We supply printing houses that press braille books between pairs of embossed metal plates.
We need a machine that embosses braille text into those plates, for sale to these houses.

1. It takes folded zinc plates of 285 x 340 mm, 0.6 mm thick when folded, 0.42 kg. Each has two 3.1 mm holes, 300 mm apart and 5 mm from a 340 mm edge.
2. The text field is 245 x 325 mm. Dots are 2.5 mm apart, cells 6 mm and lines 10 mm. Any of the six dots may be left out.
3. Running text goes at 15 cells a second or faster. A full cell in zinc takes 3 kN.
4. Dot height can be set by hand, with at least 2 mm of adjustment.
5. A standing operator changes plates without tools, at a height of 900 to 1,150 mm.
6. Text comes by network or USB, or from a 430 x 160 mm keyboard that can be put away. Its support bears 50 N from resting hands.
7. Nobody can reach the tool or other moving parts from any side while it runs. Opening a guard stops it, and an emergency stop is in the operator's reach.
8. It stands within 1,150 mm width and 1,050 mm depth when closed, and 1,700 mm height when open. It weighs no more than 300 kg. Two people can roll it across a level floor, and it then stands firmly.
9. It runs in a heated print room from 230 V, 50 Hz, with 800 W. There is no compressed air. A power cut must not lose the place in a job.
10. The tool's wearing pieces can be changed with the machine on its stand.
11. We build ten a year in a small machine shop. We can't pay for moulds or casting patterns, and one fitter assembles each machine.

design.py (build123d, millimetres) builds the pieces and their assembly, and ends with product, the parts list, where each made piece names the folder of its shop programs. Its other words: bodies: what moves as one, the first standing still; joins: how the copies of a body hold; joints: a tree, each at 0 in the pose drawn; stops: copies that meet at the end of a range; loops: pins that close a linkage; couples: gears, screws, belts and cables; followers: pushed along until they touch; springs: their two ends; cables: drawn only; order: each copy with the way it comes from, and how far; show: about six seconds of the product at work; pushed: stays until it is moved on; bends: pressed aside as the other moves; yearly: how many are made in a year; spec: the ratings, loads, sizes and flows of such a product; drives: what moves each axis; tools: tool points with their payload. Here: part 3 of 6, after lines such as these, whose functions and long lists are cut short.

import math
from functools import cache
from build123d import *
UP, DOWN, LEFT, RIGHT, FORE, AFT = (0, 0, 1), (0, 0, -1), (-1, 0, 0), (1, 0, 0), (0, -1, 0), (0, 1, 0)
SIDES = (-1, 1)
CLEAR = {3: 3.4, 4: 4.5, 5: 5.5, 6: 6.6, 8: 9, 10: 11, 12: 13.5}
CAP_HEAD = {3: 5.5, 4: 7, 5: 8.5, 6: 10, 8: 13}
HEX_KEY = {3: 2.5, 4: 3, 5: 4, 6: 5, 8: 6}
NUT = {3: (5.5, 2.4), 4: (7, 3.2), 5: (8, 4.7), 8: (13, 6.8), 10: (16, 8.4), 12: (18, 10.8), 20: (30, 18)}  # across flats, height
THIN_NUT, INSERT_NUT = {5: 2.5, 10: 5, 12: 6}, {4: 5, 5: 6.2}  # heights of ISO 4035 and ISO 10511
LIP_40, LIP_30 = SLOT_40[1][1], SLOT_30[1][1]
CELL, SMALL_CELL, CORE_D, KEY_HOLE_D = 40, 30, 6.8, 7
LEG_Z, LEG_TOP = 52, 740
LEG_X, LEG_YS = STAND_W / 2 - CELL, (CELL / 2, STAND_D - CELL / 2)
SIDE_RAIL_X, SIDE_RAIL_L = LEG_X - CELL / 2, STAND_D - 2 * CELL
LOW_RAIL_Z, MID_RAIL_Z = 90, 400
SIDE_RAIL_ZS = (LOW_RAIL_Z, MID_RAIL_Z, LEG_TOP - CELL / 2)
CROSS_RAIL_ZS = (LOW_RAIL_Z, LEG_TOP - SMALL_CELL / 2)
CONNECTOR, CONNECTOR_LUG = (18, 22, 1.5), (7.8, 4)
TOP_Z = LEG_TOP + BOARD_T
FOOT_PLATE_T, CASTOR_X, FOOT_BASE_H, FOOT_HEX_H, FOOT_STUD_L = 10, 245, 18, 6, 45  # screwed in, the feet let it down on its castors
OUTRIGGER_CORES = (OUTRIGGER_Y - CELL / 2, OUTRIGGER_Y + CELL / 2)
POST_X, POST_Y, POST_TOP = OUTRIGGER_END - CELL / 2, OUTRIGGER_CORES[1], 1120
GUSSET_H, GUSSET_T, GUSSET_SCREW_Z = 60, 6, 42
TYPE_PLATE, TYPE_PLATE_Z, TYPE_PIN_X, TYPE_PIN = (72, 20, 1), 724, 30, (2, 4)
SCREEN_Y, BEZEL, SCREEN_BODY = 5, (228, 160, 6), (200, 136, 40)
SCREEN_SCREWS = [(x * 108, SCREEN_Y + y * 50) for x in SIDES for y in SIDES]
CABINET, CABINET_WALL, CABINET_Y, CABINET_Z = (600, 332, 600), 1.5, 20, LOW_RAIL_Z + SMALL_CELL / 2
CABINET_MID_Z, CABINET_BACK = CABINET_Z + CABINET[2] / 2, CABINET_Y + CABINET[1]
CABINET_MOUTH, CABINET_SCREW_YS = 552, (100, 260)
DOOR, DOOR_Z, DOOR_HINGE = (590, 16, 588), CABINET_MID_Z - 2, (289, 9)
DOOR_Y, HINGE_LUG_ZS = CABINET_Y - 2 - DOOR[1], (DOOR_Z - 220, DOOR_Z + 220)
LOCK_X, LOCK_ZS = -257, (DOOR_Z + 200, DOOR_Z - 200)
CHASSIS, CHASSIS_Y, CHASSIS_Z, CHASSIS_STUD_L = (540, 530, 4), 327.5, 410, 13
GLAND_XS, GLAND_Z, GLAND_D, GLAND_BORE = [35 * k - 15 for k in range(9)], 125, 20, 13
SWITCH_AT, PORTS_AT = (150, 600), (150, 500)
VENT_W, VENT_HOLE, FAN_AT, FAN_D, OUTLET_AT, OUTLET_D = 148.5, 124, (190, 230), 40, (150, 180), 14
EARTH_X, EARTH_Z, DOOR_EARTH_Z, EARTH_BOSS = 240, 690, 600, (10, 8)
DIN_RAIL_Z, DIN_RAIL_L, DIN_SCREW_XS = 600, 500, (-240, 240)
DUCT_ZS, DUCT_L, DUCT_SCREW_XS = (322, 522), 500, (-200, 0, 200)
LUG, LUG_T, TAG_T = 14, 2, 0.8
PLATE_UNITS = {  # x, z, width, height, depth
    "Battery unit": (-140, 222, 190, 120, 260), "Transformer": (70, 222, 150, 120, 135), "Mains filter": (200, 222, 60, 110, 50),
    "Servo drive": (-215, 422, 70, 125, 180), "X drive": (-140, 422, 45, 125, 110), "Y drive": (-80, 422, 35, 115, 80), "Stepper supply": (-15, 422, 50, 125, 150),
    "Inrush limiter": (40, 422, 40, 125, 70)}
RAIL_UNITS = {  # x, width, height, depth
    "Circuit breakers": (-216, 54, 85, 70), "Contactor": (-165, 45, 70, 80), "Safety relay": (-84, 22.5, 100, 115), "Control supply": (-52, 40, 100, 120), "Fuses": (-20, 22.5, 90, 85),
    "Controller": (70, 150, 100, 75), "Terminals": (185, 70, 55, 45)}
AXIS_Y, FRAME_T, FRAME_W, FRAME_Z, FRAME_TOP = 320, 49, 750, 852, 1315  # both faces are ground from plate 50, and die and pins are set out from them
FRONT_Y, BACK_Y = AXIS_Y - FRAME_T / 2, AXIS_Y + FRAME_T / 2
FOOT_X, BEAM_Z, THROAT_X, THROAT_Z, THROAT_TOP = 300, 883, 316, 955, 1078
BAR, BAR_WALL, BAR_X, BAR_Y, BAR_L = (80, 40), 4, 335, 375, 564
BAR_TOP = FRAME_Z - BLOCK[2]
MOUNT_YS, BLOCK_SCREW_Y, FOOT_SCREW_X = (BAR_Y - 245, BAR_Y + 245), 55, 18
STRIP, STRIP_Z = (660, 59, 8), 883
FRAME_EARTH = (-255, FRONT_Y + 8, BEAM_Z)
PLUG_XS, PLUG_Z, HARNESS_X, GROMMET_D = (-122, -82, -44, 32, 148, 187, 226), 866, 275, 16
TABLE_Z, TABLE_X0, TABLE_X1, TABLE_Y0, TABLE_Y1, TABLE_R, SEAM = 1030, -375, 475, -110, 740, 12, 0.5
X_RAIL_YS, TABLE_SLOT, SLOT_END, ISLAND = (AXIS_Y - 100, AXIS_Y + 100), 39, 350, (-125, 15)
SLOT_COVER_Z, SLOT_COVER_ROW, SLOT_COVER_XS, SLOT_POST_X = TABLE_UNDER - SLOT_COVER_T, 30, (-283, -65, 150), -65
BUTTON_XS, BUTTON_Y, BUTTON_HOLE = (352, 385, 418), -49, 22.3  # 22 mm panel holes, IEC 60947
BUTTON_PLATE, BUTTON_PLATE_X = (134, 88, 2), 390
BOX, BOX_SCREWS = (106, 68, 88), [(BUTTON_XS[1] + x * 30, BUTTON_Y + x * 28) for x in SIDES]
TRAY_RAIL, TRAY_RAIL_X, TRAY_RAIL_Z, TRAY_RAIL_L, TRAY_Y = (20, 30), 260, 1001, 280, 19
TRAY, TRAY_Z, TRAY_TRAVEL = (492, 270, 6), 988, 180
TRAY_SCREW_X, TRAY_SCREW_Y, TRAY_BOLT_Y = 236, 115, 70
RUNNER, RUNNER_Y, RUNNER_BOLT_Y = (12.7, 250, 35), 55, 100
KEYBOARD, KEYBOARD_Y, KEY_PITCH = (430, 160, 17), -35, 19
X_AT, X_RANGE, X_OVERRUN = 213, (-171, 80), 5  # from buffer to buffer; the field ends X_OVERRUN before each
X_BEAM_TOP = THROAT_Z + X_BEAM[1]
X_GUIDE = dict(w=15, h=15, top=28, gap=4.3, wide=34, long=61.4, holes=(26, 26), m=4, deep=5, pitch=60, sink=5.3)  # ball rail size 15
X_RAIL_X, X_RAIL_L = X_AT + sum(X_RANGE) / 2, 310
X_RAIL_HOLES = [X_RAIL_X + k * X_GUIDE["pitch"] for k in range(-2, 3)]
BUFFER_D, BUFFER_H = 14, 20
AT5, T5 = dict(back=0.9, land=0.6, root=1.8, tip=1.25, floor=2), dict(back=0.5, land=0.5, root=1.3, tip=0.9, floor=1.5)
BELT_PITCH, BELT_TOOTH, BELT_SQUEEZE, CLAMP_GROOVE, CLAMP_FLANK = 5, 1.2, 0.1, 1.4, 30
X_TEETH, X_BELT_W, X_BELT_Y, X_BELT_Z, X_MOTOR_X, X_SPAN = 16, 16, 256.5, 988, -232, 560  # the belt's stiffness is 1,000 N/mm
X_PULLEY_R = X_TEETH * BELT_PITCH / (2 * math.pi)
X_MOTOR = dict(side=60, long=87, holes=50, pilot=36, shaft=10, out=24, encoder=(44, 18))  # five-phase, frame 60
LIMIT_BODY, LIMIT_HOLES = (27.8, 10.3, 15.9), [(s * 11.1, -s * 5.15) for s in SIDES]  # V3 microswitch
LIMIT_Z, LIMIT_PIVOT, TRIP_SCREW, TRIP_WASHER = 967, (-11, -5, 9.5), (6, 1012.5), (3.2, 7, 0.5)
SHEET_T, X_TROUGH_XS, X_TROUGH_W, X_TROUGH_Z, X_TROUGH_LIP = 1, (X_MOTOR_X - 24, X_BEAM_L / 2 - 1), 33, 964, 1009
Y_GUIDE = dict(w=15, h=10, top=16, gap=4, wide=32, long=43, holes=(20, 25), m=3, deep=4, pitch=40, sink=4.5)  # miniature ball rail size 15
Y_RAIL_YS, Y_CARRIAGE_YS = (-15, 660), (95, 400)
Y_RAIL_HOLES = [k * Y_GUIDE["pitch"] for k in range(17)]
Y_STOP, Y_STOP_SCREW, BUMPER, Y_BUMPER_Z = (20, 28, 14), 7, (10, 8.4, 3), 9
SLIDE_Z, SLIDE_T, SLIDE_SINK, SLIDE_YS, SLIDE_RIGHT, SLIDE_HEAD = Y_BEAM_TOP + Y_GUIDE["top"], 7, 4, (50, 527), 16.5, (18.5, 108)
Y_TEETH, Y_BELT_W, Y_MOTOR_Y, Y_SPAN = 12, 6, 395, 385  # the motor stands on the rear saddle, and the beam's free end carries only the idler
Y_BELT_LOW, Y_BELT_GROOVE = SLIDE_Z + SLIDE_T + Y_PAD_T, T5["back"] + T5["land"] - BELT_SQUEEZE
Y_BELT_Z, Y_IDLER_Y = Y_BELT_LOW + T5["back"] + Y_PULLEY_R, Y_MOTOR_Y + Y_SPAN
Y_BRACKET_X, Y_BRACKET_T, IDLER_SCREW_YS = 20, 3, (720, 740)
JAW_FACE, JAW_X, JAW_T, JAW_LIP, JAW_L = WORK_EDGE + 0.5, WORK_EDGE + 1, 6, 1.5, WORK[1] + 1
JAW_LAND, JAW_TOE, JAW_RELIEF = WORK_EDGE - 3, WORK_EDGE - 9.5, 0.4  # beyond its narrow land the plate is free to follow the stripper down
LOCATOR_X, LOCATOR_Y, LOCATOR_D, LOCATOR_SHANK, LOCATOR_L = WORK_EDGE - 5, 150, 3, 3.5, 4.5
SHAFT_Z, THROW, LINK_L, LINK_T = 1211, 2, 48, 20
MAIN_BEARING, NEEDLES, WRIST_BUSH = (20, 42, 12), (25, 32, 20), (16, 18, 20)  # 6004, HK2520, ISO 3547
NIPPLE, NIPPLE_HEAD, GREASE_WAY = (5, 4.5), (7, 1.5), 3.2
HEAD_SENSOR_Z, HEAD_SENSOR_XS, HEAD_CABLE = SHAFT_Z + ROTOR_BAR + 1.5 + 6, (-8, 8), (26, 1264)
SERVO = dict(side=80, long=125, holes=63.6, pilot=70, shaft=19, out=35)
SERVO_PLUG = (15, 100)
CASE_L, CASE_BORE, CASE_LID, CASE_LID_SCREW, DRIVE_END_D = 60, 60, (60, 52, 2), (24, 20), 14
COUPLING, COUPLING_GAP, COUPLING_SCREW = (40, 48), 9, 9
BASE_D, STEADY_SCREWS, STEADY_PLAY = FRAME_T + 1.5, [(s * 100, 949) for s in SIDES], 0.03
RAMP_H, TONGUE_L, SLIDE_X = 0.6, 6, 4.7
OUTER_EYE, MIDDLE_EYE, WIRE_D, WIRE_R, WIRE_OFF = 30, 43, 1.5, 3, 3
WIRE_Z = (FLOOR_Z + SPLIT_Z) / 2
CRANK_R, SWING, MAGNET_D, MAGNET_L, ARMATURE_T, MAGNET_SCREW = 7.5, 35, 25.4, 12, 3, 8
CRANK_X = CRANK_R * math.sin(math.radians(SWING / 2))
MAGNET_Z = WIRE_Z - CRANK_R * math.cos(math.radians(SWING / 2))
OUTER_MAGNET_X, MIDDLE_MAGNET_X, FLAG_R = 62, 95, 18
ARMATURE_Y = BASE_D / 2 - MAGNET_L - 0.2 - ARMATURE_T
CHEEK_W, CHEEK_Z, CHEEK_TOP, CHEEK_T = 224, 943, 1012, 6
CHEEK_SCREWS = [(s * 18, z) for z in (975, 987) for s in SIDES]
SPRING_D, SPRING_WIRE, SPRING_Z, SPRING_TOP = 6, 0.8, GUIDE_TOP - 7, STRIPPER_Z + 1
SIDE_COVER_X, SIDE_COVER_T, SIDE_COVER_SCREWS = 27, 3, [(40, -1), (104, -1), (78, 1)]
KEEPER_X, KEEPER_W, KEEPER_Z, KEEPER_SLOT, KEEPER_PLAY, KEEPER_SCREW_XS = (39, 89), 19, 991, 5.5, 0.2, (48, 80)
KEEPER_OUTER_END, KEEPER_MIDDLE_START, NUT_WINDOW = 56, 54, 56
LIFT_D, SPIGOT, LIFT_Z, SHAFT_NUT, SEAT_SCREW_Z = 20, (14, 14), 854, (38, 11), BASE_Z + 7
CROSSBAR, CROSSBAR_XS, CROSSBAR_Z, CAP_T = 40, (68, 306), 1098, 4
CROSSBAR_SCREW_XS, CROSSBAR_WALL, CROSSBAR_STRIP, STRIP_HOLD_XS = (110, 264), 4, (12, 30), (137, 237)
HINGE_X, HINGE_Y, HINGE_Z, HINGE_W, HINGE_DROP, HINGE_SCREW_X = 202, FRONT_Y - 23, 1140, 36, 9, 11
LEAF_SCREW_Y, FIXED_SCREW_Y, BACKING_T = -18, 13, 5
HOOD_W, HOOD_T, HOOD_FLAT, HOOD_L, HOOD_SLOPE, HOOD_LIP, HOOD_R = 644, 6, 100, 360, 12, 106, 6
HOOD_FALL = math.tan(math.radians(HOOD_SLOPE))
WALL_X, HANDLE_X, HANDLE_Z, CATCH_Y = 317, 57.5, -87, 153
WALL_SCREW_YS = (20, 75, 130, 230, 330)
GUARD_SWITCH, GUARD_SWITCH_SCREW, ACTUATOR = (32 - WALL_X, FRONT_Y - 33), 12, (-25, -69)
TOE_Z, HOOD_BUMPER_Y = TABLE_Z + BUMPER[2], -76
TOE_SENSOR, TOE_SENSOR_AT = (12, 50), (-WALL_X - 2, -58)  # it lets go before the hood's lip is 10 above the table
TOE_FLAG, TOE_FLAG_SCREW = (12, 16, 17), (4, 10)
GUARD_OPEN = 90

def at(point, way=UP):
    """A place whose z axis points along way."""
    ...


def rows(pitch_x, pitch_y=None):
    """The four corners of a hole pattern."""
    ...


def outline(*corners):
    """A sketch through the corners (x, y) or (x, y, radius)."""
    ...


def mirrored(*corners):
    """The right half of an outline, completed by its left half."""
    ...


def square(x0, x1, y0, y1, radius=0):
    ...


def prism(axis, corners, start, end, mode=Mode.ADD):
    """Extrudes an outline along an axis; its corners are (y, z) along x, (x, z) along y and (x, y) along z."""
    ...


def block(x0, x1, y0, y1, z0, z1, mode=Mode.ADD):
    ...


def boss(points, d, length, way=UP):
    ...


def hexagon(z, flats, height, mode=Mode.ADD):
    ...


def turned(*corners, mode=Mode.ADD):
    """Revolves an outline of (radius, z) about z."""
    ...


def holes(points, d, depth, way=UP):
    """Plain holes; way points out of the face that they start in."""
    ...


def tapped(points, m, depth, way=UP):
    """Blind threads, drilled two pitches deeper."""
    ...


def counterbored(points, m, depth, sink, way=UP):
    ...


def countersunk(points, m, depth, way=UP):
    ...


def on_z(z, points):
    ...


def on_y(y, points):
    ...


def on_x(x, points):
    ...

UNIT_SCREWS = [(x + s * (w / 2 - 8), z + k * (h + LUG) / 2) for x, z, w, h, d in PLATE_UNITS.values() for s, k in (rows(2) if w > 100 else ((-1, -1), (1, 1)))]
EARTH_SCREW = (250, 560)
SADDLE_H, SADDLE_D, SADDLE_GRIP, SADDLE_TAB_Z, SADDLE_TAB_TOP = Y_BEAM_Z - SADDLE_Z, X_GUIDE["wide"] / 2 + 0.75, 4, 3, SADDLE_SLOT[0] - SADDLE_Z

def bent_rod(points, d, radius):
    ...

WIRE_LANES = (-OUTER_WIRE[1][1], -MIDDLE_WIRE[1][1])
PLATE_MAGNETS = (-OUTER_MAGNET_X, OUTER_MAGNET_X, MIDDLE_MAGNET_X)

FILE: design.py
MAGNET_SCREWS = [(x + s * MAGNET_SCREW, MAGNET_Z) for x in PLATE_MAGNETS for s in SIDES]
PIN_SENSORS = [(x - math.copysign(FLAG_R * CRANK_X / CRANK_R, x), MAGNET_Z + FLAG_R * math.cos(math.radians(SWING / 2))) for x in PLATE_MAGNETS]
COVER_SCREW_Y = (BASE_D + CHEEK_T) / 2


@cache
def make_magnet_plate():
    """Two of them straddle the beam, and their steady screws keep the pin unit from turning. Origin: its inner face, on the floor."""
    t = CHEEK_T
    with BuildPart() as plate:
        prism("y", square(-CHEEK_W / 2, CHEEK_W / 2, CHEEK_Z, CHEEK_TOP, 3), -t, 0)
        prism("y", square(-NUT_WINDOW / 2, NUT_WINDOW / 2, THROAT_Z + 1, THROAT_Z + SHAFT_NUT[1] + 1, 4), -t, 0, Mode.SUBTRACT)
        holes(on_y(-t, CHEEK_SCREWS), CLEAR[4], t, FORE)
        holes(on_y(-t, [(0, SEAT_SCREW_Z)]), CLEAR[6], t, FORE)
        holes(on_y(-t, MAGNET_SCREWS), CLEAR[3], t, FORE)
        holes(on_y(-t, PIN_SENSORS + STEADY_SCREWS), 5, t, FORE)
        tapped([(-x * side, -t / 2, CHEEK_TOP) for x, side in SIDE_COVER_SCREWS], 3, 6.5)
    return plate.part


@cache
def make_side_cover():
    d = BASE_D / 2 + CHEEK_T + 1
    with BuildPart() as cover:
        prism("z", square(SIDE_COVER_X, CHEEK_W / 2, -d, d, 3), 0, SIDE_COVER_T)
        holes([(x, side * COVER_SCREW_Y, SIDE_COVER_T) for x, side in SIDE_COVER_SCREWS], CLEAR[3], SIDE_COVER_T)
        countersunk([(x, 0, SIDE_COVER_T) for x in KEEPER_SCREW_XS], 3, SIDE_COVER_T)
    return cover.part


@cache
def make_wire_keeper():
    """A comb under a side cover. Its fins stand beside the three wires, so that no hook can leave its slide or its armature. Origin: on the floor under the stamp."""
    (x0, x1), (outer, middle), w, top, gap = KEEPER_X, WIRE_LANES, KEEPER_W / 2, KEEPER_Z + KEEPER_SLOT, WIRE_D / 2 + KEEPER_PLAY
    with BuildPart() as keeper:
        block(x0, x1, -w, w, top, CHEEK_TOP)
        block(KEEPER_MIDDLE_START, x1, gap - middle, middle - gap, KEEPER_Z, top)
        for s in SIDES:
            block(x0, x1, s * (middle + gap), s * (outer - gap), KEEPER_Z, top)
            block(x0, KEEPER_OUTER_END, s * (outer + gap), s * w, KEEPER_Z, top)
        tapped([(x, 0, CHEEK_TOP) for x in KEEPER_SCREW_XS], 3, 8)
    return keeper.part


@cache
def make_stripper_spring():
    with BuildPart() as spring:
        boss([(0, 0, 0)], SPRING_D, SPRING_TOP - SPRING_Z)
        holes([(0, 0, 0)], SPRING_D - 2 * SPRING_WIRE, SPRING_TOP - SPRING_Z, DOWN)
    return spring.part


# ---------------------------------------------------------------- Guard
def crossbar(side):
    w, wall = CROSSBAR / 2, CROSSBAR_WALL
    x0, x1 = sorted(side * x for x in CROSSBAR_XS)
    with BuildPart() as bar:
        prism("x", square(-w, w, -w, w, 4), x0, x1)
        prism("x", square(wall - w, w - wall, wall - w, w - wall), x0, x1, Mode.SUBTRACT)
        holes([(side * x, w, 0) for x in CROSSBAR_SCREW_XS], CLEAR[6], wall, AFT)
        countersunk([(side * x, w, 0) for x in STRIP_HOLD_XS], 4, wall, AFT)
        holes([(side * HINGE_X + s * HINGE_SCREW_X, HINGE_Y + FIXED_SCREW_Y - FRONT_Y + w, w) for s in SIDES], CLEAR[5], wall)
        if side < 0:
            holes([(GUARD_SWITCH[0] + s * GUARD_SWITCH_SCREW, GUARD_SWITCH[1] - FRONT_Y + w, -w) for s in SIDES], 4, wall, DOWN)
    return bar.part


@cache
def make_crossbar_strip():
    """Two screws hold it in the tube's upper rear corner, where it takes the frame's and the hinge's screws. Origin: the middle of its top, for the right side."""
    (d, h), middle = CROSSBAR_STRIP, sum(CROSSBAR_SCREW_XS) / 2
    half = CROSSBAR_SCREW_XS[1] - middle
    with BuildPart() as strip:
        block(-half - 12, half + 12, -d / 2, d / 2, -h, 0)
        holes([(s * half, d / 2, CROSSBAR_WALL - CROSSBAR / 2) for s in SIDES], 6, d, AFT)
        holes([(x - middle, d / 2, CROSSBAR_WALL - CROSSBAR / 2) for x in STRIP_HOLD_XS], 4, d, AFT)
        tapped([(HINGE_X + s * HINGE_SCREW_X - middle, 0, 0) for s in SIDES], 5, 10)
    return strip.part


def make_left_crossbar():
    return crossbar(-1)


def make_right_crossbar():
    return crossbar(1)


SLOPE_OUT = (0, -math.sin(math.radians(HOOD_SLOPE)), math.cos(math.radians(HOOD_SLOPE)))


def hood_line(inside):
    """Rear edge, crease and brow of the hood, so far under its outer face."""
    crease, brow = -HOOD_FLAT + inside * math.tan(math.radians(HOOD_SLOPE / 2)), -HOOD_L + inside
    top, radius = -HINGE_DROP - inside, HOOD_R + HOOD_T - inside
    return [(0, top), (crease, top, radius), (brow, top - (crease - brow) * HOOD_FALL, radius)]


def on_hood(x, u, inside=0):
    """A point of the hood, u before the hinge, and the way out of it."""
    way = SLOPE_OUT if u > HOOD_FLAT else UP
    return tuple(Vector(x, -u, -HINGE_DROP - max(u - HOOD_FLAT, 0) * HOOD_FALL) - Vector(way) * inside), way


LEAF_SCREWS = [(s * HINGE_X + k * HINGE_SCREW_X, LEAF_SCREW_Y) for s in SIDES for k in SIDES]
TOE_FLAG_SCREWS = [(TOE_SENSOR_AT[1] + s * TOE_FLAG_SCREW[0] - HINGE_Y, TOE_Z + TOE_FLAG_SCREW[1] - HINGE_Z) for s in SIDES]

def make_hood():
    with BuildPart() as hood:
        prism("x", [*hood_line(0), (-HOOD_L, -HOOD_LIP), (HOOD_T - HOOD_L, -HOOD_LIP), *hood_line(HOOD_T)[::-1]], -HOOD_W / 2, HOOD_W / 2)
        holes(on_z(-HINGE_DROP, LEAF_SCREWS), CLEAR[5], HOOD_T)
        for point, way in [on_hood(s * WALL_X, u) for s in SIDES for u in WALL_SCREW_YS]:
            holes([point], CLEAR[3], HOOD_T, way)
        holes([on_hood(0, CATCH_Y)[0]], CLEAR[5], HOOD_T, SLOPE_OUT)
        holes([(s * HANDLE_X, -HOOD_L, HANDLE_Z) for s in SIDES], CLEAR[6], HOOD_T, FORE)
        holes([(s * WALL_X, -HOOD_L, HANDLE_Z - 6) for s in SIDES], CLEAR[3], HOOD_T, FORE)
    return hood.part


@cache
def make_hood_wall():
    t, sole, heel = HOOD_T / 2, TOE_Z - HINGE_Z, 18
    (_, top), crease, brow = hood_line(HOOD_T)
    with BuildPart() as wall:
        prism("x", [(heel, top, 4), crease, brow, (brow[0], sole, 2), (brow[0] + 35, sole), (heel, sole + 7, 6)], -t, t)
        for point, way in [on_hood(0, u, HOOD_T) for u in WALL_SCREW_YS]:
            tapped([point], 3, 8, way)
        tapped([(0, brow[0], HANDLE_Z - 6)], 3, 8, FORE)
        holes([(t, *ACTUATOR)], CLEAR[4], HOOD_T, RIGHT)
        holes(on_x(t, TOE_FLAG_SCREWS), 3, HOOD_T, RIGHT)
    return wall.part


def make_toe_flag():
    """A steel shoe under the left wall's toe, for the sensor in the table. Origin: the wall's inner face, level with its sole."""
    (reach, length, h), (pitch, z), t = TOE_FLAG, TOE_FLAG_SCREW, SHEET_T
    with BuildPart() as flag:
        prism("y", [(-reach, -2 * t), (t, -2 * t, 2 * t), (t, h - 2 * t), (0, h - 2 * t), (0, -t, t), (-reach, -t)], -length / 2, length / 2)
        holes([(t, s * pitch, z) for s in SIDES], CLEAR[3], t, RIGHT)
    return flag.part


@cache
def make_hinge_backing():
    w = HINGE_W / 2
    with BuildPart() as backing:
        prism("z", square(-w, w, -w, w, 1.5), 0, BACKING_T)
        holes([(s * HINGE_SCREW_X, 0, BACKING_T) for s in SIDES], 5, BACKING_T)
    return backing.part


# ---------------------------------------------------------------- Bought pieces
@cache
def make_screw(name):
    """ISO 4762 cap, ISO 7380 button, ISO 10642 countersunk or ISO 4026 set screw."""
    standard, size = name.split()
    d, length = map(int, size[1:].split("x"))
    r, c = d / 2, d / 10
    tip = [(r, c - length), (r - c, -length), (0, -length)]
    top, key = {"ISO4762": (d, HEX_KEY[d]), "ISO7380": (0.55 * d, 0.62 * d), "ISO10642": (0, 0.62 * d), "ISO4026": (0, r)}[standard]
    head = {"ISO4762": [(CAP_HEAD[d] / 2 - c, d), (CAP_HEAD[d] / 2, d - c), (CAP_HEAD[d] / 2, 0), (r, 0)],
            "ISO7380": [(0.72 * d, top, 0.4 * d), (0.875 * d, 0.08 * d), (0.875 * d, 0), (r, 0)],
            "ISO10642": [(1.12 * d, 0), (r, -0.62 * d)], "ISO4026": [(r, 0)]}[standard]
    with BuildPart() as screw:
        turned((0, top), *head, *tip)
        hexagon(top - 0.35 * d, key, d, Mode.SUBTRACT)
    return screw.part


@cache
def make_nut(m, flats=None, height=None):
    with BuildPart() as nut:
        hexagon(0, flats or NUT[m][0], height or NUT[m][1])
        holes([(0, 0, 0)], m, 20, DOWN)
    return nut.part


@cache
def make_insert_nut(m):
    """ISO 10511."""
    flats, height = NUT[m]
    with BuildPart() as nut:
        hexagon(0, flats, height)
        boss([(0, 0, 0)], flats - 0.5, INSERT_NUT[m])
        holes([(0, 0, 0)], m, 20, DOWN)
    return nut.part


@cache
def make_grooved_pin():
    """ISO 8746."""
    r, length = TYPE_PIN[0] / 2 + 0.04, TYPE_PIN[1]
    with BuildPart() as pin:
        turned((0, 1.2), (1.75, 1.2, 1.1), (1.75, 0), (r, 0), (r, 0.6 - length), (0.75, -length), (0, -length))
    return pin.part


@cache
def make_bearing_outer_ring():
    """With its two seals."""
    _, d, width = MAIN_BEARING
    with BuildPart() as ring:
        boss([(0, 0, 0)], d, width)
        holes([(0, 0, width)], 27.4, width)
        holes([(0, 0, width)], 35, 0.5)
        holes([(0, 0, 0)], 35, 0.5, DOWN)
    return ring.part


@cache
def make_ring(bore, d, length):
    """A washer, bush, bearing ring, dowel or disc, standing on z = 0."""
    with BuildPart() as ring:
        boss([(0, 0, 0)], d, length)
        if bore:
            holes([(0, 0, length)], bore, length)
    return ring.part


@cache
def make_bumper():
    """Origin: its adhesive face; it stands toward -z."""
    foot, tip, h = BUMPER
    with BuildPart() as bumper:
        turned((0, 0), (foot / 2, 0), (tip / 2, -h), (0, -h))
    return bumper.part


@cache
def make_locating_pin():
    r, shank, sheet = LOCATOR_D / 2, LOCATOR_SHANK / 2, JAW_LIP - JAW_RELIEF
    with BuildPart() as pin:
        turned((0, 0), (shank, 0), (shank, sheet), (r, sheet), (r, LOCATOR_L - 1.5), (r / 3, LOCATOR_L), (0, LOCATOR_L))
    return pin.part


def make_grease_nipple():
    """DIN 3405, to drive in. Origin: under its head."""
    r, length, (head, h) = NIPPLE[0] / 2 + 0.04, NIPPLE[1], NIPPLE_HEAD
    with BuildPart() as nipple:
        turned((0.8, -length), (r - 0.3, -length), (r, 0.6 - length), (r, 0), (head / 2, 0), (head / 2, h), (2.3, h), (0.8, 0))
    return nipple.part


@cache
def make_rail_connector():
    """Lies under the screw's head in the leg's slot; its lugs reach out into the rail's slots. Origin: behind the lips."""
    (w, h, t), (lug, depth), edge = CONNECTOR, CONNECTOR_LUG, SMALL_CELL / 2
    with BuildPart() as connector:
        block(-h / 2, h / 2, -w / 2, w / 2, 0, t)
        for s in SIDES:
            prism("y", [(0, t), (s * edge, t, 2), (s * edge, -LIP_40 - depth), (s * (edge - t), -LIP_40 - depth), (s * (edge - t), 0), (0, 0)], -lug / 2, lug / 2)
        holes([(0, 0, t)], 8.2, t)
    return connector.part


@cache
def make_slot_nut(m):
    """Origin: under the slot's lips; it lies along x."""
    with BuildPart() as nut:
        prism("x", mirrored((6, -3.6), (6.75, -2.6), (6.75, 0), (3.9, 0), (3.9, 1.6)), -10, 10)
        holes([(0, 0, 1.6)], m, 6)
    return nut.part


@cache
def make_standoff(length, stud=0):
    with BuildPart() as standoff:
        hexagon(0, 5.5, length)
        holes([(0, 0, length)], 3, 8)
        if stud:
            boss([(0, 0, 0)], 3, stud, DOWN)
        else:
            holes([(0, 0, 0)], 3, 8, DOWN)
    return standoff.part


@cache
def make_tube_plug(w, h, wall, radius):
    with BuildPart() as plug:
        prism("z", square(-w / 2, w / 2, -h / 2, h / 2, radius), 0, CAP_T)
        prism("z", square(wall - w / 2 - 0.04, w / 2 - wall + 0.04, wall - h / 2 - 0.04, h / 2 - wall + 0.04, 1.2), -6, 0)
        prism("z", square(wall + 2 - w / 2, w / 2 - wall - 2, wall + 2 - h / 2, h / 2 - wall - 2), -6, 0, Mode.SUBTRACT)
    return plug.part


def make_profile_cap():
    with BuildPart() as cap:
        prism("z", square(-CELL, CELL, -CELL / 2, CELL / 2, 4), 0, CAP_T)
        boss([(s * CELL / 2, 0, 0) for s in SIDES], CORE_D - 0.6, 10, DOWN)
        with BuildSketch():
            with GridLocations(CELL, 0, 2, 1):
                with PolarLocations(CORE_D / 2 - 0.45, 4):
                    Circle(0.6)  # ribs that the core squeezes
        extrude(amount=-9)
    return cap.part


@cache
def make_foot_base():
    with BuildPart() as base:
        turned((0, 0), (27, 0), (27, 4, 2), (11, FOOT_BASE_H - 3), (9, FOOT_BASE_H), (0, FOOT_BASE_H))
    return base.part


@cache
def make_foot_stud():
    with BuildPart() as stud:
        hexagon(FOOT_BASE_H, 14, FOOT_HEX_H)
        boss([(0, 0, FOOT_BASE_H + FOOT_HEX_H)], 10, FOOT_STUD_L)
    return stud.part


@cache
def make_castor():
    """Twin wheels of 50 under a hood. Origin: the seat of its stem."""
    with BuildPart() as castor:
        boss([(0, 0, 0)], 8, 7)
        boss([(0, 0, 0)], 22, 30, DOWN)
        boss([(-5, -14, -39)], 58, 10, RIGHT)
        with BuildPart(mode=Mode.PRIVATE) as wheel:
            turned((0, 5), (25, 5), (25, 21, 5), (0, 24))
        with Locations(at((0, -14, -40), LEFT), at((0, -14, -40), RIGHT)):
            add(wheel.part)
    return castor.part


def make_gusset():
    w, t = CELL / 2 - 1, GUSSET_T
    with BuildPart() as gusset:
        prism("x", [(0, 0), (0, GUSSET_H), (-t, GUSSET_H), (-CELL, t), (-CELL, 0)], -w, w)
        block(4 - w, w - 4, -CELL, -t, t, GUSSET_H, Mode.SUBTRACT)
        holes([(0, -CELL / 2, t)], CLEAR[6], t)
        holes([(0, -t, GUSSET_SCREW_Z)], CLEAR[6], t, FORE)
    return gusset.part


DISPLAY = (146, 98)


def make_touch_panel():
    (w, h, t), (bw, bh, bd) = BEZEL, SCREEN_BODY
    with BuildPart() as panel:
        prism("z", square(-w / 2, w / 2, -h / 2, h / 2, 2), 0, t)
        block(-bw / 2, bw / 2, -bh / 2, bh / 2, -bd, 0)
        block(-DISPLAY[0] / 2, DISPLAY[0] / 2, 6 - DISPLAY[1] / 2, 6 + DISPLAY[1] / 2, t - 3, t, Mode.SUBTRACT)
        holes([(x, y - SCREEN_Y, 0) for x, y in SCREEN_SCREWS], 3, 5, DOWN)
    return panel.part


def make_display():
    with BuildPart() as display:
        block(-DISPLAY[0] / 2, DISPLAY[0] / 2, 6 - DISPLAY[1] / 2, 6 + DISPLAY[1] / 2, BEZEL[2] - 3, BEZEL[2] - 1)
    return display.part


PORTS = [(PORTS_AT[0] + 40 * k, PORTS_AT[1]) for k in (-1, 0, 1)]
CABINET_SCREWS = [(y, MID_RAIL_Z) for y in CABINET_SCREW_YS]
CABINET_TOP, DOOR_T = CABINET_Z + CABINET[2], 2
EARTHS = [  # cabinet inside and outside, door, mounting plate and frame: the lug's seat, and the way out of the metal
    ((EARTH_X, CABINET_BACK - CABINET_WALL - EARTH_BOSS[1], EARTH_Z), FORE), ((-EARTH_X, CABINET_BACK + EARTH_BOSS[1], EARTH_Z), AFT), ((EARTH_X, DOOR_Y + DOOR_T + EARTH_BOSS[1], DOOR_EARTH_Z), AFT),
    ((EARTH_SCREW[0], CHASSIS_Y, EARTH_SCREW[1]), FORE), (FRAME_EARTH, DOWN)]


def earth_boss(point, way):
    boss([point], *EARTH_BOSS, -Vector(way))
    holes([point], 4, EARTH_BOSS[1], way)


def make_cabinet():
    w, t, m, top = CABINET[0] / 2, CABINET_WALL, CABINET_MOUTH / 2, CABINET_TOP
    hx, hy = DOOR_HINGE
    with BuildPart() as cabinet:
        prism("y", square(-w, w, CABINET_Z, top, 3), CABINET_Y, CABINET_BACK)
        prism("y", square(t - w, w - t, CABINET_Z + t, top - t, 3 - t), CABINET_Y + t, CABINET_BACK - t, Mode.SUBTRACT)
        block(-m, m, CABINET_Y, CABINET_Y + t, CABINET_MID_Z - m, CABINET_MID_Z + m, Mode.SUBTRACT)
        for z in HINGE_LUG_ZS:
            block(hx - 2.5, hx + 2.5, hy, CABINET_Y, z - 10, z)
            boss([(hx, hy, z - 10)], 9, 10)
            holes([(hx, hy, z)], 4.2, 10)
        holes([(x, CABINET_BACK, GLAND_Z) for x in GLAND_XS], GLAND_D + 0.5, t, AFT)
        holes(on_x(-w, PORTS + [SWITCH_AT]), BUTTON_HOLE, t, LEFT)
        holes(on_x(-w, CABINET_SCREWS), CLEAR[6], t, LEFT)
        holes(on_x(w, CABINET_SCREWS), CLEAR[6], t, RIGHT)
        for place in EARTHS[:2]:
            earth_boss(*place)
        with Locations((-w, *FAN_AT)):
            Box(2 * t, VENT_HOLE, VENT_HOLE, mode=Mode.SUBTRACT)
        with Locations((*OUTLET_AT, top)):
            Box(VENT_HOLE, VENT_HOLE, 2 * t, mode=Mode.SUBTRACT)
    return cabinet.part


@cache
def make_cabinet_stud():
    """Stands on the back wall. Origin: the mounting plate's seat."""
    with BuildPart() as stud:
        boss([(0, 0, 0)], 16, CABINET_BACK - CABINET_WALL - CHASSIS_Y - CHASSIS[2], DOWN)
        boss([(0, 0, 0)], 8, CHASSIS_STUD_L)
    return stud.part


def vent(depth):
    """A louvred grille that snaps into the cabinet's wall, standing on its outside."""
    w, sleeve, t = VENT_W / 2, VENT_HOLE / 2 - 0.2, CABINET_WALL
    with BuildPart() as grille:
        prism("z", square(-w, w, -w, w, 4), 0, 4.5)
        block(-sleeve, sleeve, -sleeve, sleeve, -depth, 0)
        prism("y", mirrored((sleeve + 0.8, -t), (sleeve, -t - 4)), -10, 10)
        block(1.5 - sleeve, sleeve - 1.5, 1.5 - sleeve, sleeve - 1.5, -depth, 0, Mode.SUBTRACT)
        with GridLocations(0, 10, 1, 11):
            Box(VENT_HOLE - 10, 6, 10, mode=Mode.SUBTRACT)
    return grille.part


def make_door():
    (w, d, h), (hx, hy), t = DOOR, DOOR_HINGE, DOOR_T
    with BuildPart() as door:
        prism("y", square(-w / 2, w / 2, DOOR_Z - h / 2, DOOR_Z + h / 2, 6), DOOR_Y, DOOR_Y + d)
        fillet(door.faces().sort_by(Axis.Y)[0].edges(), 4)
        prism("y", square(t - w / 2, w / 2 - t, DOOR_Z - h / 2 + t, DOOR_Z + h / 2 - t, 4), DOOR_Y + t, DOOR_Y + d, Mode.SUBTRACT)
        for z in HINGE_LUG_ZS:
            block(hx, w / 2, DOOR_Y + t, DOOR_Y + d, z - 20, z, Mode.SUBTRACT)
            block(hx - 4, w / 2 - 1, DOOR_Y + t, hy + 4, z, z + 10)
            boss([(hx, hy, z)], 4, 8, DOWN)
        holes([(LOCK_X, DOOR_Y, z) for z in LOCK_ZS], 22, t, FORE)
        earth_boss(*EARTHS[2])
    return door.part


LOCK_L = CABINET_Y + CABINET_WALL - DOOR_Y


@cache
def make_lock_body():
    with BuildPart() as lock:
        prism("y", square(-18, 18, -18, 18, 2), -4, 0)
        boss([(0, 0, 0)], 22, LOCK_L, AFT)
        holes([(0, -4, 0)], 12.2, LOCK_L + 4, FORE)
        holes([(0, -4, 0)], 17, 4, FORE)
    return lock.part


@cache
def make_lock_cam():
    with BuildPart() as cam:
        boss([(0, -1.5, 0)], 16, 1.4, AFT)
        block(-6, 6, -3.5, -1.5, -1.5, 1.5)
        boss([(0, -0.1, 0)], 12, LOCK_L + 0.3, AFT)
        prism("y", square(-9, 9, -9, 32, 5), LOCK_L + 0.2, LOCK_L + 3.2)
    return cam.part


@cache
def make_gland():
    with BuildPart() as gland:
        hexagon(0, 24, 6)
        turned((0, -10), (GLAND_D / 2, -10), (GLAND_D / 2, 8), (12, 8), (12, 24, 4), (0, 24))
        holes([(0, 0, 24)], GLAND_BORE, 34)
    return gland.part


@cache
def make_panel_device(kind):
    """A device for a 22 mm hole, standing on the panel's face."""
    with BuildPart() as device:
        boss([(0, 0, 0)], 22, 14, DOWN)
        if kind == "main switch":
            prism("z", square(-32, 32, -32, 32, 5), 0, 6)
            boss([(0, 0, 6)], 44, 8)
            prism("z", square(-22, 22, -6, 6, 4), 14, 32)
        else:
            height = {"socket": 8, "key": 8, "lamp": 3, "stop": 8}[kind]
            turned((0, 0), (14.75, 0), (14.75, height, 2), (0, height))
            if kind == "socket":
                block(-7, 7, -5, 5, -4, height, Mode.SUBTRACT)
    return device.part


@cache
def make_button_cap(kind):
    with BuildPart() as cap:
        turned(*{"key": [(0, 8), (11, 8), (11, 10, 1), (0, 10)], "lamp": [(0, 3), (14, 3), (14, 10, 5), (0, 12)],
                 "stop": [(0, 8), (11, 8), (11, 14), (18, 17), (18, 24, 4), (0, 26)]}[kind])
    return cap.part


@cache
def make_contact_block():
    with BuildPart() as contacts:
        prism("z", square(-14.5, 14.5, -18, 18, 3), -42, 0)
        holes([(0, 0, 0)], 22, 14)
    return contacts.part


def make_button_box():
    (w, d, h), t = BOX, 2.5
    with BuildPart() as box:
        prism("z", square(-w / 2, w / 2, -d / 2, d / 2, 4), -h, 0)
        prism("z", square(t - w / 2, w / 2 - t, t - d / 2, d / 2 - t, 2), t - h, 0, Mode.SUBTRACT)
        for x in (10, 44):
            block(x - 2, x + 2, -d / 2 - 1.5, -d / 2, -h, -26)
        posts = [(x - BUTTON_XS[1], y - BUTTON_Y, 0) for x, y in BOX_SCREWS]
        boss(posts, 9, 20, DOWN)
        holes(posts, 4, 12)
        boss([(-w / 2, 0, 26 - h)], 16, 18, LEFT)
        holes([(-w / 2 - 18, 0, 26 - h)], 9, 22, LEFT)
    return box.part


def make_keyboard():
    w, d, h = KEYBOARD
    with BuildPart() as keyboard:
        prism("z", square(-w / 2, w / 2, -d / 2, d / 2, 22), 0, h)
        fillet(keyboard.faces().sort_by(Axis.Z)[-1].edges(), 6)
        with BuildSketch(Plane.XY.offset(h)):
            for x, columns, y, count in ((-68, 14, 19, 5), (102, 3, 38, 3), (173, 4, 0, 5), (102, 3, -38, 1), (102, 1, -19, 1), (-163, 4, -38, 1), (18, 5, -38, 1)):
                with Locations((x, y)):
                    with GridLocations(KEY_PITCH, KEY_PITCH, columns, count):
                        Rectangle(KEY_PITCH - 4, KEY_PITCH - 4)
            with Locations((-77, -38)):
                Rectangle(5 * KEY_PITCH - 4, KEY_PITCH - 4)
        extrude(amount=6)
    return keyboard.part


RUNNER_TAPS = [TRAY_Y + s * TRAY_BOLT_Y - RUNNER_Y for s in SIDES]


@cache
def make_runner_track():
    t, half, h = RUNNER[0], RUNNER[1] / 2, RUNNER[2] / 2
    with BuildPart() as track:
        block(2, t, -half, half, -h, h)
        block(2, t - 2.5, -half, half - 4, 2 - h, h - 2, Mode.SUBTRACT)
        block(7.5, t, half - 12 - TRAY_TRAVEL, half - 8 - TRAY_TRAVEL, -3, 3)
        holes([(t, s * RUNNER_BOLT_Y, 0) for s in SIDES], 4, 2.5, RIGHT)
    return track.part


@cache
def make_runner():
    half, h = RUNNER[1] / 2, RUNNER[2] / 2 - 2.1
    with BuildPart() as runner:
        block(0, RUNNER[0] - 2.6, -half, half - 4, -h, h)
        block(5, RUNNER[0], -half, half - 8, 4 - h, h - 4, Mode.SUBTRACT)
        block(9, RUNNER[0], -half, half, 4 - h, h - 4, Mode.SUBTRACT)
        holes([(0, y, 0) for y in RUNNER_TAPS], 4, 5, LEFT)
    return runner.part


def make_plate_unit(name):
    """A cased unit with lugs and a row of terminals. Origin: the middle of its back."""
    x, z, w, h, d = PLATE_UNITS[name]
    with BuildPart() as unit:
        prism("y", square(-w / 2, w / 2, -h / 2, h / 2, 3), -d, 0)
        block(-w / 2, w / 2, -LUG_T, 0, -h / 2 - LUG, h / 2 + LUG)
        block(-6, 6, -d - 10, -d, -h / 3, h / 3)
        holes([(sx - x, -LUG_T, sz - z) for sx, sz in UNIT_SCREWS if abs(sx - x) < w / 2 and abs(sz - z) < h], CLEAR[4], LUG_T, FORE)
    return unit.part


def make_din_rail():
    """Top-hat rail 35 x 7.5, EN 60715."""
    with BuildPart() as rail:
        prism("x", [(-y, z) for z, y in mirrored((13.5, 0), (13.5, 6.5), (17.5, 6.5), (17.5, 7.5), (12.5, 7.5), (12.5, 1))], -DIN_RAIL_L / 2, DIN_RAIL_L / 2)
        holes([(x, -1, 0) for x in DIN_SCREW_XS], CLEAR[4], 1, FORE)
    return rail.part


@cache
def make_rail_unit(name):
    _, w, h, d = RAIL_UNITS[name]
    with BuildPart() as unit:
        prism("x", [(-y, z) for z, y in mirrored((17.5, 7.5), (17.5, 6.5), (16.9, 6.5), (16.9, 4), (h / 2, 4), (h / 2, d - 18), (22.5, d - 18), (22.5, d))], -w / 2, w / 2)
    return unit.part


@cache
def make_duct():
    with BuildPart() as duct:
        block(-DUCT_L / 2, DUCT_L / 2, -60, 0, -20, 20)
        block(-DUCT_L / 2, DUCT_L / 2, -60, -2, -18, 18, Mode.SUBTRACT)
        holes([(x, -2, 0) for x in DUCT_SCREW_XS], CLEAR[4], 2, FORE)
    return duct.part


MOUNT_H, PAD_H, STUD_TOP = BAR_TOP - BAR[1] - TOP_Z, 18, 128


@cache
def make_mount_pad():
    with BuildPart() as pad:
        turned((0, 0), (37, 0), (37, PAD_H), (0, PAD_H))
    return pad.part


@cache
def make_mount_bell():
    with BuildPart() as bell:
        turned((0, PAD_H), (40, PAD_H, 1), (40, PAD_H + 10, 5), (29, PAD_H + 10), (27, PAD_H + 16, 3), (0, PAD_H + 16))
        hexagon(PAD_H + 16, 19, MOUNT_H - PAD_H - 16)
        boss([(0, 0, MOUNT_H)], 12, STUD_TOP - MOUNT_H)
    return bell.part


def make_lifting_eye():
    """DIN 580 M16."""
    with BuildPart() as eye:
        with Locations(at((0, 0, 30.5), FORE)):
            Torus(24.5, 7)
        block(-40, 40, -10, 10, -5, 6, Mode.SUBTRACT)
        turned((0, -27), (8, -27), (8, 0), (17.5, 0), (17.5, 7), (9, 12), (0, 12))
    return eye.part


@cache
def make_socket():
    with BuildPart() as socket:
        hexagon(0, 16, 4)
        boss([(0, 0, 0)], 12, STRIP[2] + 8, DOWN)
    return socket.part


@cache
def make_grommet():
    r = GROMMET_D / 2
    with BuildPart() as grommet:
        turned((r - 2, 2), (r + 2, 2, 1), (r + 2, 0), (r + 0.2, 0), (r + 0.2, -STRIP[2]), (r - 2, -STRIP[2]))
    return grommet.part


@cache
def make_plug():
    """Angled M12 plug; its lead leaves along x."""
    with BuildPart() as plug:
        turned((0, 0), (7.5, 0), (7.5, 11), (6.5, 11), (6.5, 13), (8, 13), (8, 30, 4), (0, 30))
        boss([(0, 0, 21)], 9, 12, RIGHT)
        holes([(0, 0, 0)], 12, 8.5, DOWN)
    return plug.part


def guide_section(size, play):
    w, h = size["w"] / 2 + play, size["h"]
    return mirrored((w, -play), (w, 0.45 * h), (w - 1.5, 0.58 * h), (w - 1.5, 0.68 * h), (w, 0.8 * h), (w, h + play))


def ball_rail(size, start, end, screws):
    with BuildPart() as rail:
        prism("x", guide_section(size, 0), start, end)
        holes([(x, 0, size["h"]) for x in screws], size["m"] + 0.5, size["h"])
        holes([(x, 0, size["h"]) for x in screws], 1.5 * size["m"] + 1.5, size["sink"])
    return rail.part


def ball_carriage(size):
    w, half, top = size["wide"] / 2, size["long"] / 2, size["top"]
    with BuildPart() as carriage:
        block(-0.65 * half, 0.65 * half, -w, w, size["gap"], top)
        block(-half, half, 0.5 - w, w - 0.5, size["gap"], top - 1)
        prism("x", guide_section(size, 0.05), -half, half, Mode.SUBTRACT)
        holes(on_z(top, rows(*size["holes"])), size["m"], size["deep"])
    return carriage.part


@cache
def make_x_rail():
    return ball_rail(X_GUIDE, X_RAIL_X - X_RAIL_L / 2, X_RAIL_X + X_RAIL_L / 2, X_RAIL_HOLES)


@cache
def make_x_carriage():
    return ball_carriage(X_GUIDE)


def make_y_rail():
    return ball_rail(Y_GUIDE, *Y_RAIL_YS, Y_RAIL_HOLES)


@cache
def make_y_carriage():
    return ball_carriage(Y_GUIDE)


@cache
def make_buffer():
    with BuildPart() as buffer:
        boss([(0, 0, 0)], BUFFER_D, BUFFER_H)
        counterbored([(0, 0, BUFFER_H)], 4, BUFFER_H, BUFFER_H - 6)
    return buffer.part


def motor(size, flange, hole):
    """Origin: the middle of its face; the shaft points along z, and the leads leave along x."""
    w, length, corners = size["side"] / 2, size["long"], rows(size["holes"])
    with BuildPart() as case:
        prism("z", square(-w, w, -w, w, 4), -flange, 0)
        c = 2 * (w - size["holes"] / 2) + 1.6 * hole
        prism("z", mirrored((w - c, -w), (w, c - w), (w, w - c), (w - c, w)), -length, -flange)
        boss([(0, 0, 0)], size["pilot"], 2)
        holes([(0, 0, 2)], size["shaft"] + 0.06, 22)
        holes(on_z(0, corners), hole, flange)
        if "encoder" in size:
            boss([(0, 0, -length)], *size["encoder"], DOWN)
        if size is SERVO:  # power and encoder plugs
            boss([(w, s * SERVO_PLUG[0], -SERVO_PLUG[1]) for s in SIDES], 24, 26, RIGHT)
        else:
            block(w, w + 5, -7, 7, 3 - length, 12 - length)
    return case.part


def motor_shaft(size, flat=0.5):
    r = size["shaft"] / 2
    with BuildPart() as shaft:
        turned((0, -20), (r, -20), (r, size["out"] - 0.4), (r - 0.4, size["out"]), (0, size["out"]))
        block(r - flat, r, -r, r, 4, size["out"], Mode.SUBTRACT)
    return shaft.part


HUB_L, FLANGE_T = 6, 1.5


def toothed_wheel(belt, teeth, width, flange):
    """A wheel between two flanges, about z = 0."""
    r, half = teeth * BELT_PITCH / (2 * math.pi) - belt["land"], width / 2 + 1
    mouth, floor, depth = belt["root"] + 0.4, belt["tip"] + 0.1, BELT_TOOTH + 0.5
    groove = outline((r + 0.3, mouth), (r - depth, floor), (r - depth, -floor), (r + 0.3, -mouth))
    with BuildSketch() as section:
        Circle(r)
        with PolarLocations(0, teeth, start_angle=180 / teeth):
            add(groove, mode=Mode.SUBTRACT)
    extrude(section.sketch, amount=half, both=True)
    boss([(0, 0, half), (0, 0, -half - flange)], 2 * r + 5, flange)


def hub_z(width):
    return -width / 2 - 1 - FLANGE_T - HUB_L / 2


def pulley(belt, teeth, width, bore, hub, m):
    with BuildPart() as wheel:
        toothed_wheel(belt, teeth, width, FLANGE_T)
        boss([(0, 0, hub_z(width) - HUB_L / 2)], hub, HUB_L)
        holes([(0, 0, 20)], bore, 40)
        holes([(hub / 2, 0, hub_z(width))], m, hub / 2, RIGHT)
    return wheel.part


def make_x_pulley():
    """It has no hub: two set screws, put in with thread lock, lie under the belt."""
    with BuildPart() as wheel:
        toothed_wheel(AT5, X_TEETH, X_BELT_W, FLANGE_T)
        holes([(0, 0, 20)], X_MOTOR["shaft"], 40)
        for way in (RIGHT, AFT):
            holes([Vector(way) * X_PULLEY_R], 4, X_PULLEY_R, way)
    return wheel.part


def idler(belt, teeth, width, race, length):
    with BuildPart() as wheel:
        toothed_wheel(belt, teeth, width, (length - width) / 2 - 1.3)
        holes([(0, 0, 20)], race + 0.06, 40)
    return wheel.part


def timing_belt(belt, teeth, span, width):
    """A belt round two equal wheels, at the origin and at x = span."""
    r, half = teeth * BELT_PITCH / (2 * math.pi), teeth * BELT_PITCH / 2

    def point(s, h):
        turn, s = divmod(s, span + half)
        x, y = (s, r + h) if s < span else (span + (r + h) * math.sin((s - span) / r), (r + h) * math.cos((s - span) / r))
        return (span - x, -y, 0) if turn else (x, y, 0)

    land, crest, root, tip = -belt["land"], -belt["land"] - BELT_TOOTH, belt["root"], belt["tip"]
    inside = [point((k + 0.5) * BELT_PITCH + u, h) for k in range(teeth + 2 * span // BELT_PITCH) for u, h in ((-root, land), (-tip, crest), (tip, crest), (root, land))]
    with BuildSketch() as back:
        with Locations((span / 2, 0)):
            SlotCenterToCenter(span, 2 * (r + belt["back"]))
    with BuildPart() as loop:
        extrude(Pos(0, 0, -width / 2) * Face(back.wire(), [Wire.make_polygon(inside)]), amount=width, dir=UP)
    return loop.part


@cache
def make_limit_switch():
    """V3 microswitch with a roller. Origin: between its screws, on its back."""
    w, t, h = LIMIT_BODY
    with BuildPart() as switch:
        prism("y", square(-w / 2, w / 2, -h / 2, h / 2, 2), -t, 0)
        holes(on_y(-t, LIMIT_HOLES), 3.1, t, FORE)
    return switch.part


@cache
def make_limit_lever():
    x, y, z = LIMIT_PIVOT
    with BuildPart() as lever:
        boss([(x, y - 2, z)], 2.9, 4, AFT)
        prism("y", [(x, z - 0.5), (0, 15), (0, 16), (x, z + 0.5)], y - 2, y + 2)
        boss([(0, y - 2.5, 15.5)], 5, 5, AFT)
    return lever.part


def make_head_sensor():
    with BuildPart() as sensor:
        block(-14, 14, -8, 0, -6, 6)
        holes([(x, -8, 0) for x in HEAD_SENSOR_XS], 3.2, 8, FORE)
    return sensor.part


COUPLING_SCREWS = (COUPLING_SCREW, COUPLING[1] - COUPLING_SCREW)


def make_coupling():
    """Bellows coupling, along z."""
    r, length = COUPLING[0] / 2, COUPLING[1]
    folds = [(r - 1 - 3 * (k % 2), 16 + 2 * k) for k in range(9)]
    with BuildPart() as coupling:
        turned((DRIVE_END_D / 2, 0), (r, 0), (r, 16), *folds, (r, 32), (r, length), (SERVO["shaft"] / 2, length), (SERVO["shaft"] / 2, 21), (DRIVE_END_D / 2, 21))
        holes([(r, 0, z) for z in COUPLING_SCREWS], 6, r, RIGHT)
    return coupling.part


MAGNET_BACK = BASE_D / 2 - ARMATURE_Y


@cache
def make_magnet_case():
    with BuildPart() as case:
        boss([(0, 0, MAGNET_BACK)], MAGNET_D, MAGNET_L, DOWN)
        holes([(0, 0, MAGNET_BACK - MAGNET_L)], 3.05, MAGNET_L - 2, DOWN)
        holes([(s * MAGNET_SCREW, 0, MAGNET_BACK) for s in SIDES], 3, 5)
    return case.part


@cache
def make_armature():
    with BuildPart() as armature:
        boss([(0, 0, 0)], MAGNET_D - 3, ARMATURE_T)
        block(0, FLAG_R + 3, -3, 3, 0, ARMATURE_T)
        boss([(0, 0, 0)], 3, MAGNET_BACK - 2)
        holes([(CRANK_R, 0, 0)], WIRE_D + 0.1, 2.5, DOWN)
    return armature.part


KNUCKLE_D, LEAF_T = 14, 5
HINGE_SEAT = CROSSBAR_Z + CROSSBAR / 2 - HINGE_Z


@cache
def make_fixed_leaf():
    w = HINGE_W / 2
    with BuildPart() as leaf:
        block(-w, w, SEAM, 22, HINGE_SEAT, HINGE_SEAT + 7)
        block(-6, 6, SEAM, 7, HINGE_SEAT, 0)
        boss([(-6, 0, 0)], KNUCKLE_D, 12, RIGHT)
        holes([(6, 0, 0)], 5.1, 12, RIGHT)
        holes([(s * HINGE_SCREW_X, FIXED_SCREW_Y, HINGE_SEAT + 7) for s in SIDES], CLEAR[5], 7)
    return leaf.part

@cache
def make_moving_leaf():
    w = HINGE_W / 2
    with BuildPart() as leaf:
        prism("z", square(-w, w, -HINGE_W, -2, 2), -HINGE_DROP, LEAF_T - HINGE_DROP)
        boss([(-w, 0, 0)], KNUCKLE_D, HINGE_W, RIGHT)
        block(-6.1, 6.1, -8, 8, -HINGE_DROP, 8, Mode.SUBTRACT)
        boss([(-w, 0, 0)], 5, HINGE_W, RIGHT)
        holes([(s * HINGE_SCREW_X, LEAF_SCREW_Y, LEAF_T - HINGE_DROP) for s in SIDES], CLEAR[5], LEAF_T)
    return leaf.part


def make_handle():
    bow = bent_rod([(-HANDLE_X, 0, 0), (-HANDLE_X, 0, 36), (HANDLE_X, 0, 36), (HANDLE_X, 0, 0)], 13, 14)
    with BuildPart() as handle:
        add(bow)
        holes([(s * HANDLE_X, 0, 0) for s in SIDES], 6, 13, DOWN)
    return handle.part


def make_earth_lug():
    with BuildPart() as lug:
        boss([(0, 0, 0)], 8, TAG_T)
        block(-14, 0, -2, 2, 0, TAG_T)
        boss([(-8, 0, 2.4)], 4.8, 9, LEFT)
        holes([(0, 0, TAG_T)], 4.3, TAG_T)
    return lug.part


def make_mains_plug():
    """CEE 7/7; its cord leaves along z."""
    with BuildPart() as plug:
        turned((0, 0), (18.5, 0), (18.5, 22, 3), (8, 40), (6, 60), (0, 60))
        boss([(s * 9.5, 0, 0) for s in SIDES], 4.8, 19, DOWN)
    return plug.part


def make_guard_switch():
    with BuildPart() as switch:
        prism("z", square(-19, 19, -7, 7, 2), -13, 0)
        holes([(s * GUARD_SWITCH_SCREW, 0, 0) for s in SIDES], CLEAR[4], 13)
    return switch.part


# ---------------------------------------------------------------- Places
def lying(point, x_way, z_way):
    return Location(Plane(point, x_dir=x_way, z_dir=z_way))


def each(points, way):
    return [(point, way) for point in points]


def shifted(points, dx=0, dy=0):
    return [(x + dx, y + dy) for x, y in points]


ACROSS, ALONG = {-1: LEFT, 1: RIGHT}, {-1: FORE, 1: AFT}
HALF_TURN = {-1: Rot(0, 0, 180), 1: Rot(0, 0, 0)}
LEGS = [(s, y) for y in LEG_YS for s in SIDES]
SIDE_RAILS = [(s * SIDE_RAIL_X, z) for z in SIDE_RAIL_ZS for s in SIDES]
CROSS_RAILS = [(OUTRIGGER_CORES[1], LOW_RAIL_Z)] + [(y, z) for z in CROSS_RAIL_ZS for y in LEG_YS]
CASTOR_RAILS = CROSS_RAILS[1:3]
CASTORS = [(s * CASTOR_X, y) for s, y in LEGS]
CASTOR_Z = LOW_RAIL_Z - SMALL_CELL / 2
FOOT_PLATE_Z = LEG_Z - FOOT_PLATE_T
MOUNTS = [(s * BAR_X, y) for s in SIDES for y in MOUNT_YS]
BLOCK_SCREWS = [(s * BAR_X, AXIS_Y + k * BLOCK_SCREW_Y) for s in SIDES for k in SIDES]
POST_FRONT, CABINET_SIDE = POST_Y - CELL / 2, CABINET[0] / 2
HEAD = Pos(0, 0, SHAFT_Z)
PIN_UNIT = Pos(0, AXIS_Y, 0)
GUARD = Pos(0, HINGE_Y, HINGE_Z) * Rot(-GUARD_OPEN, 0, 0)
CHANNELS = [(s, row, row or -s) for s in SIDES for row in (1, 0, -1)]  # dots 1 to 6: side, row, and the side of its magnet plate
OUTER, MIDDLE = [c for c in CHANNELS if c[1]], [c for c in CHANNELS if not c[1]]
CLOCKWISE, ANTICLOCKWISE = ([c for c in CHANNELS if c[0] * c[2] == sense] for sense in SIDES)  # the magnets' hands, seen from their armatures
X_PULLEY, Y_PULLEY = (X_MOTOR_X, X_BELT_Y, X_BELT_Z), (X_AT, Y_MOTOR_Y, Y_BELT_Z)
Y_MOTOR_X, Y_CLAMP_Z = X_AT + Y_BRACKET_X + Y_BRACKET_T, Y_BELT_LOW + Y_BELT_GROOVE
SLIDE_TOP, CASE_TOP, SADDLE_FRONT = SLIDE_Z + SLIDE_T, SHAFT_Z + SERVO["side"] / 2, X_RAIL_YS[0] - SADDLE_D
TRAY_INNER, TRAY_OUTER = TRAY_RAIL_X - TRAY_RAIL[0] / 2, TRAY_RAIL_X + TRAY_RAIL[0] / 2
TRAY_SCREWS = shifted(rows(2 * TRAY_SCREW_X, 2 * TRAY_SCREW_Y), 0, TRAY_Y)
TRIP_SCREWS = [(X_AT + s * TRIP_SCREW[0], TRIP_SCREW[1]) for s in SIDES]
PLATE_FACE, BUTTON_Z = BASE_D / 2 + CHEEK_T, TABLE_Z + BUTTON_PLATE[2]
SLOT_POSTS, SLOT_POST_L = [(SLOT_POST_X, y) for y in X_RAIL_YS], SLOT_COVER_Z - X_BEAM_TOP
WALL_FACE = HOOD_T / 2 - WALL_X  # the inside of the hood's left wall


def raised(point, way, height):
    return tuple(Vector(point) + Vector(way) * height)


def magnet_x(s, row):
    return s * (OUTER_MAGNET_X if row else MIDDLE_MAGNET_X)


def eye_x(s, row):
    return s * (SLIDE_X + (OUTER_EYE if row else MIDDLE_EYE))


def magnet_at(s, row, side):
    return (magnet_x(s, row), AXIS_Y + side * ARMATURE_Y, MAGNET_Z)


def case_place(s, row, side):
    return lying(magnet_at(s, row, side), RIGHT, ALONG[side])


def armature_place(s, row, side):
    return lying(magnet_at(s, row, side), (s * CRANK_X, 0, WIRE_Z - MAGNET_Z), ALONG[side])


def on_both_plates(y, points):
    """The front magnet plate's points, and the rear one's, which is turned half round."""
    return [((-side * x, AXIS_Y + side * y, z), ALONG[side]) for side in SIDES for x, z in points]
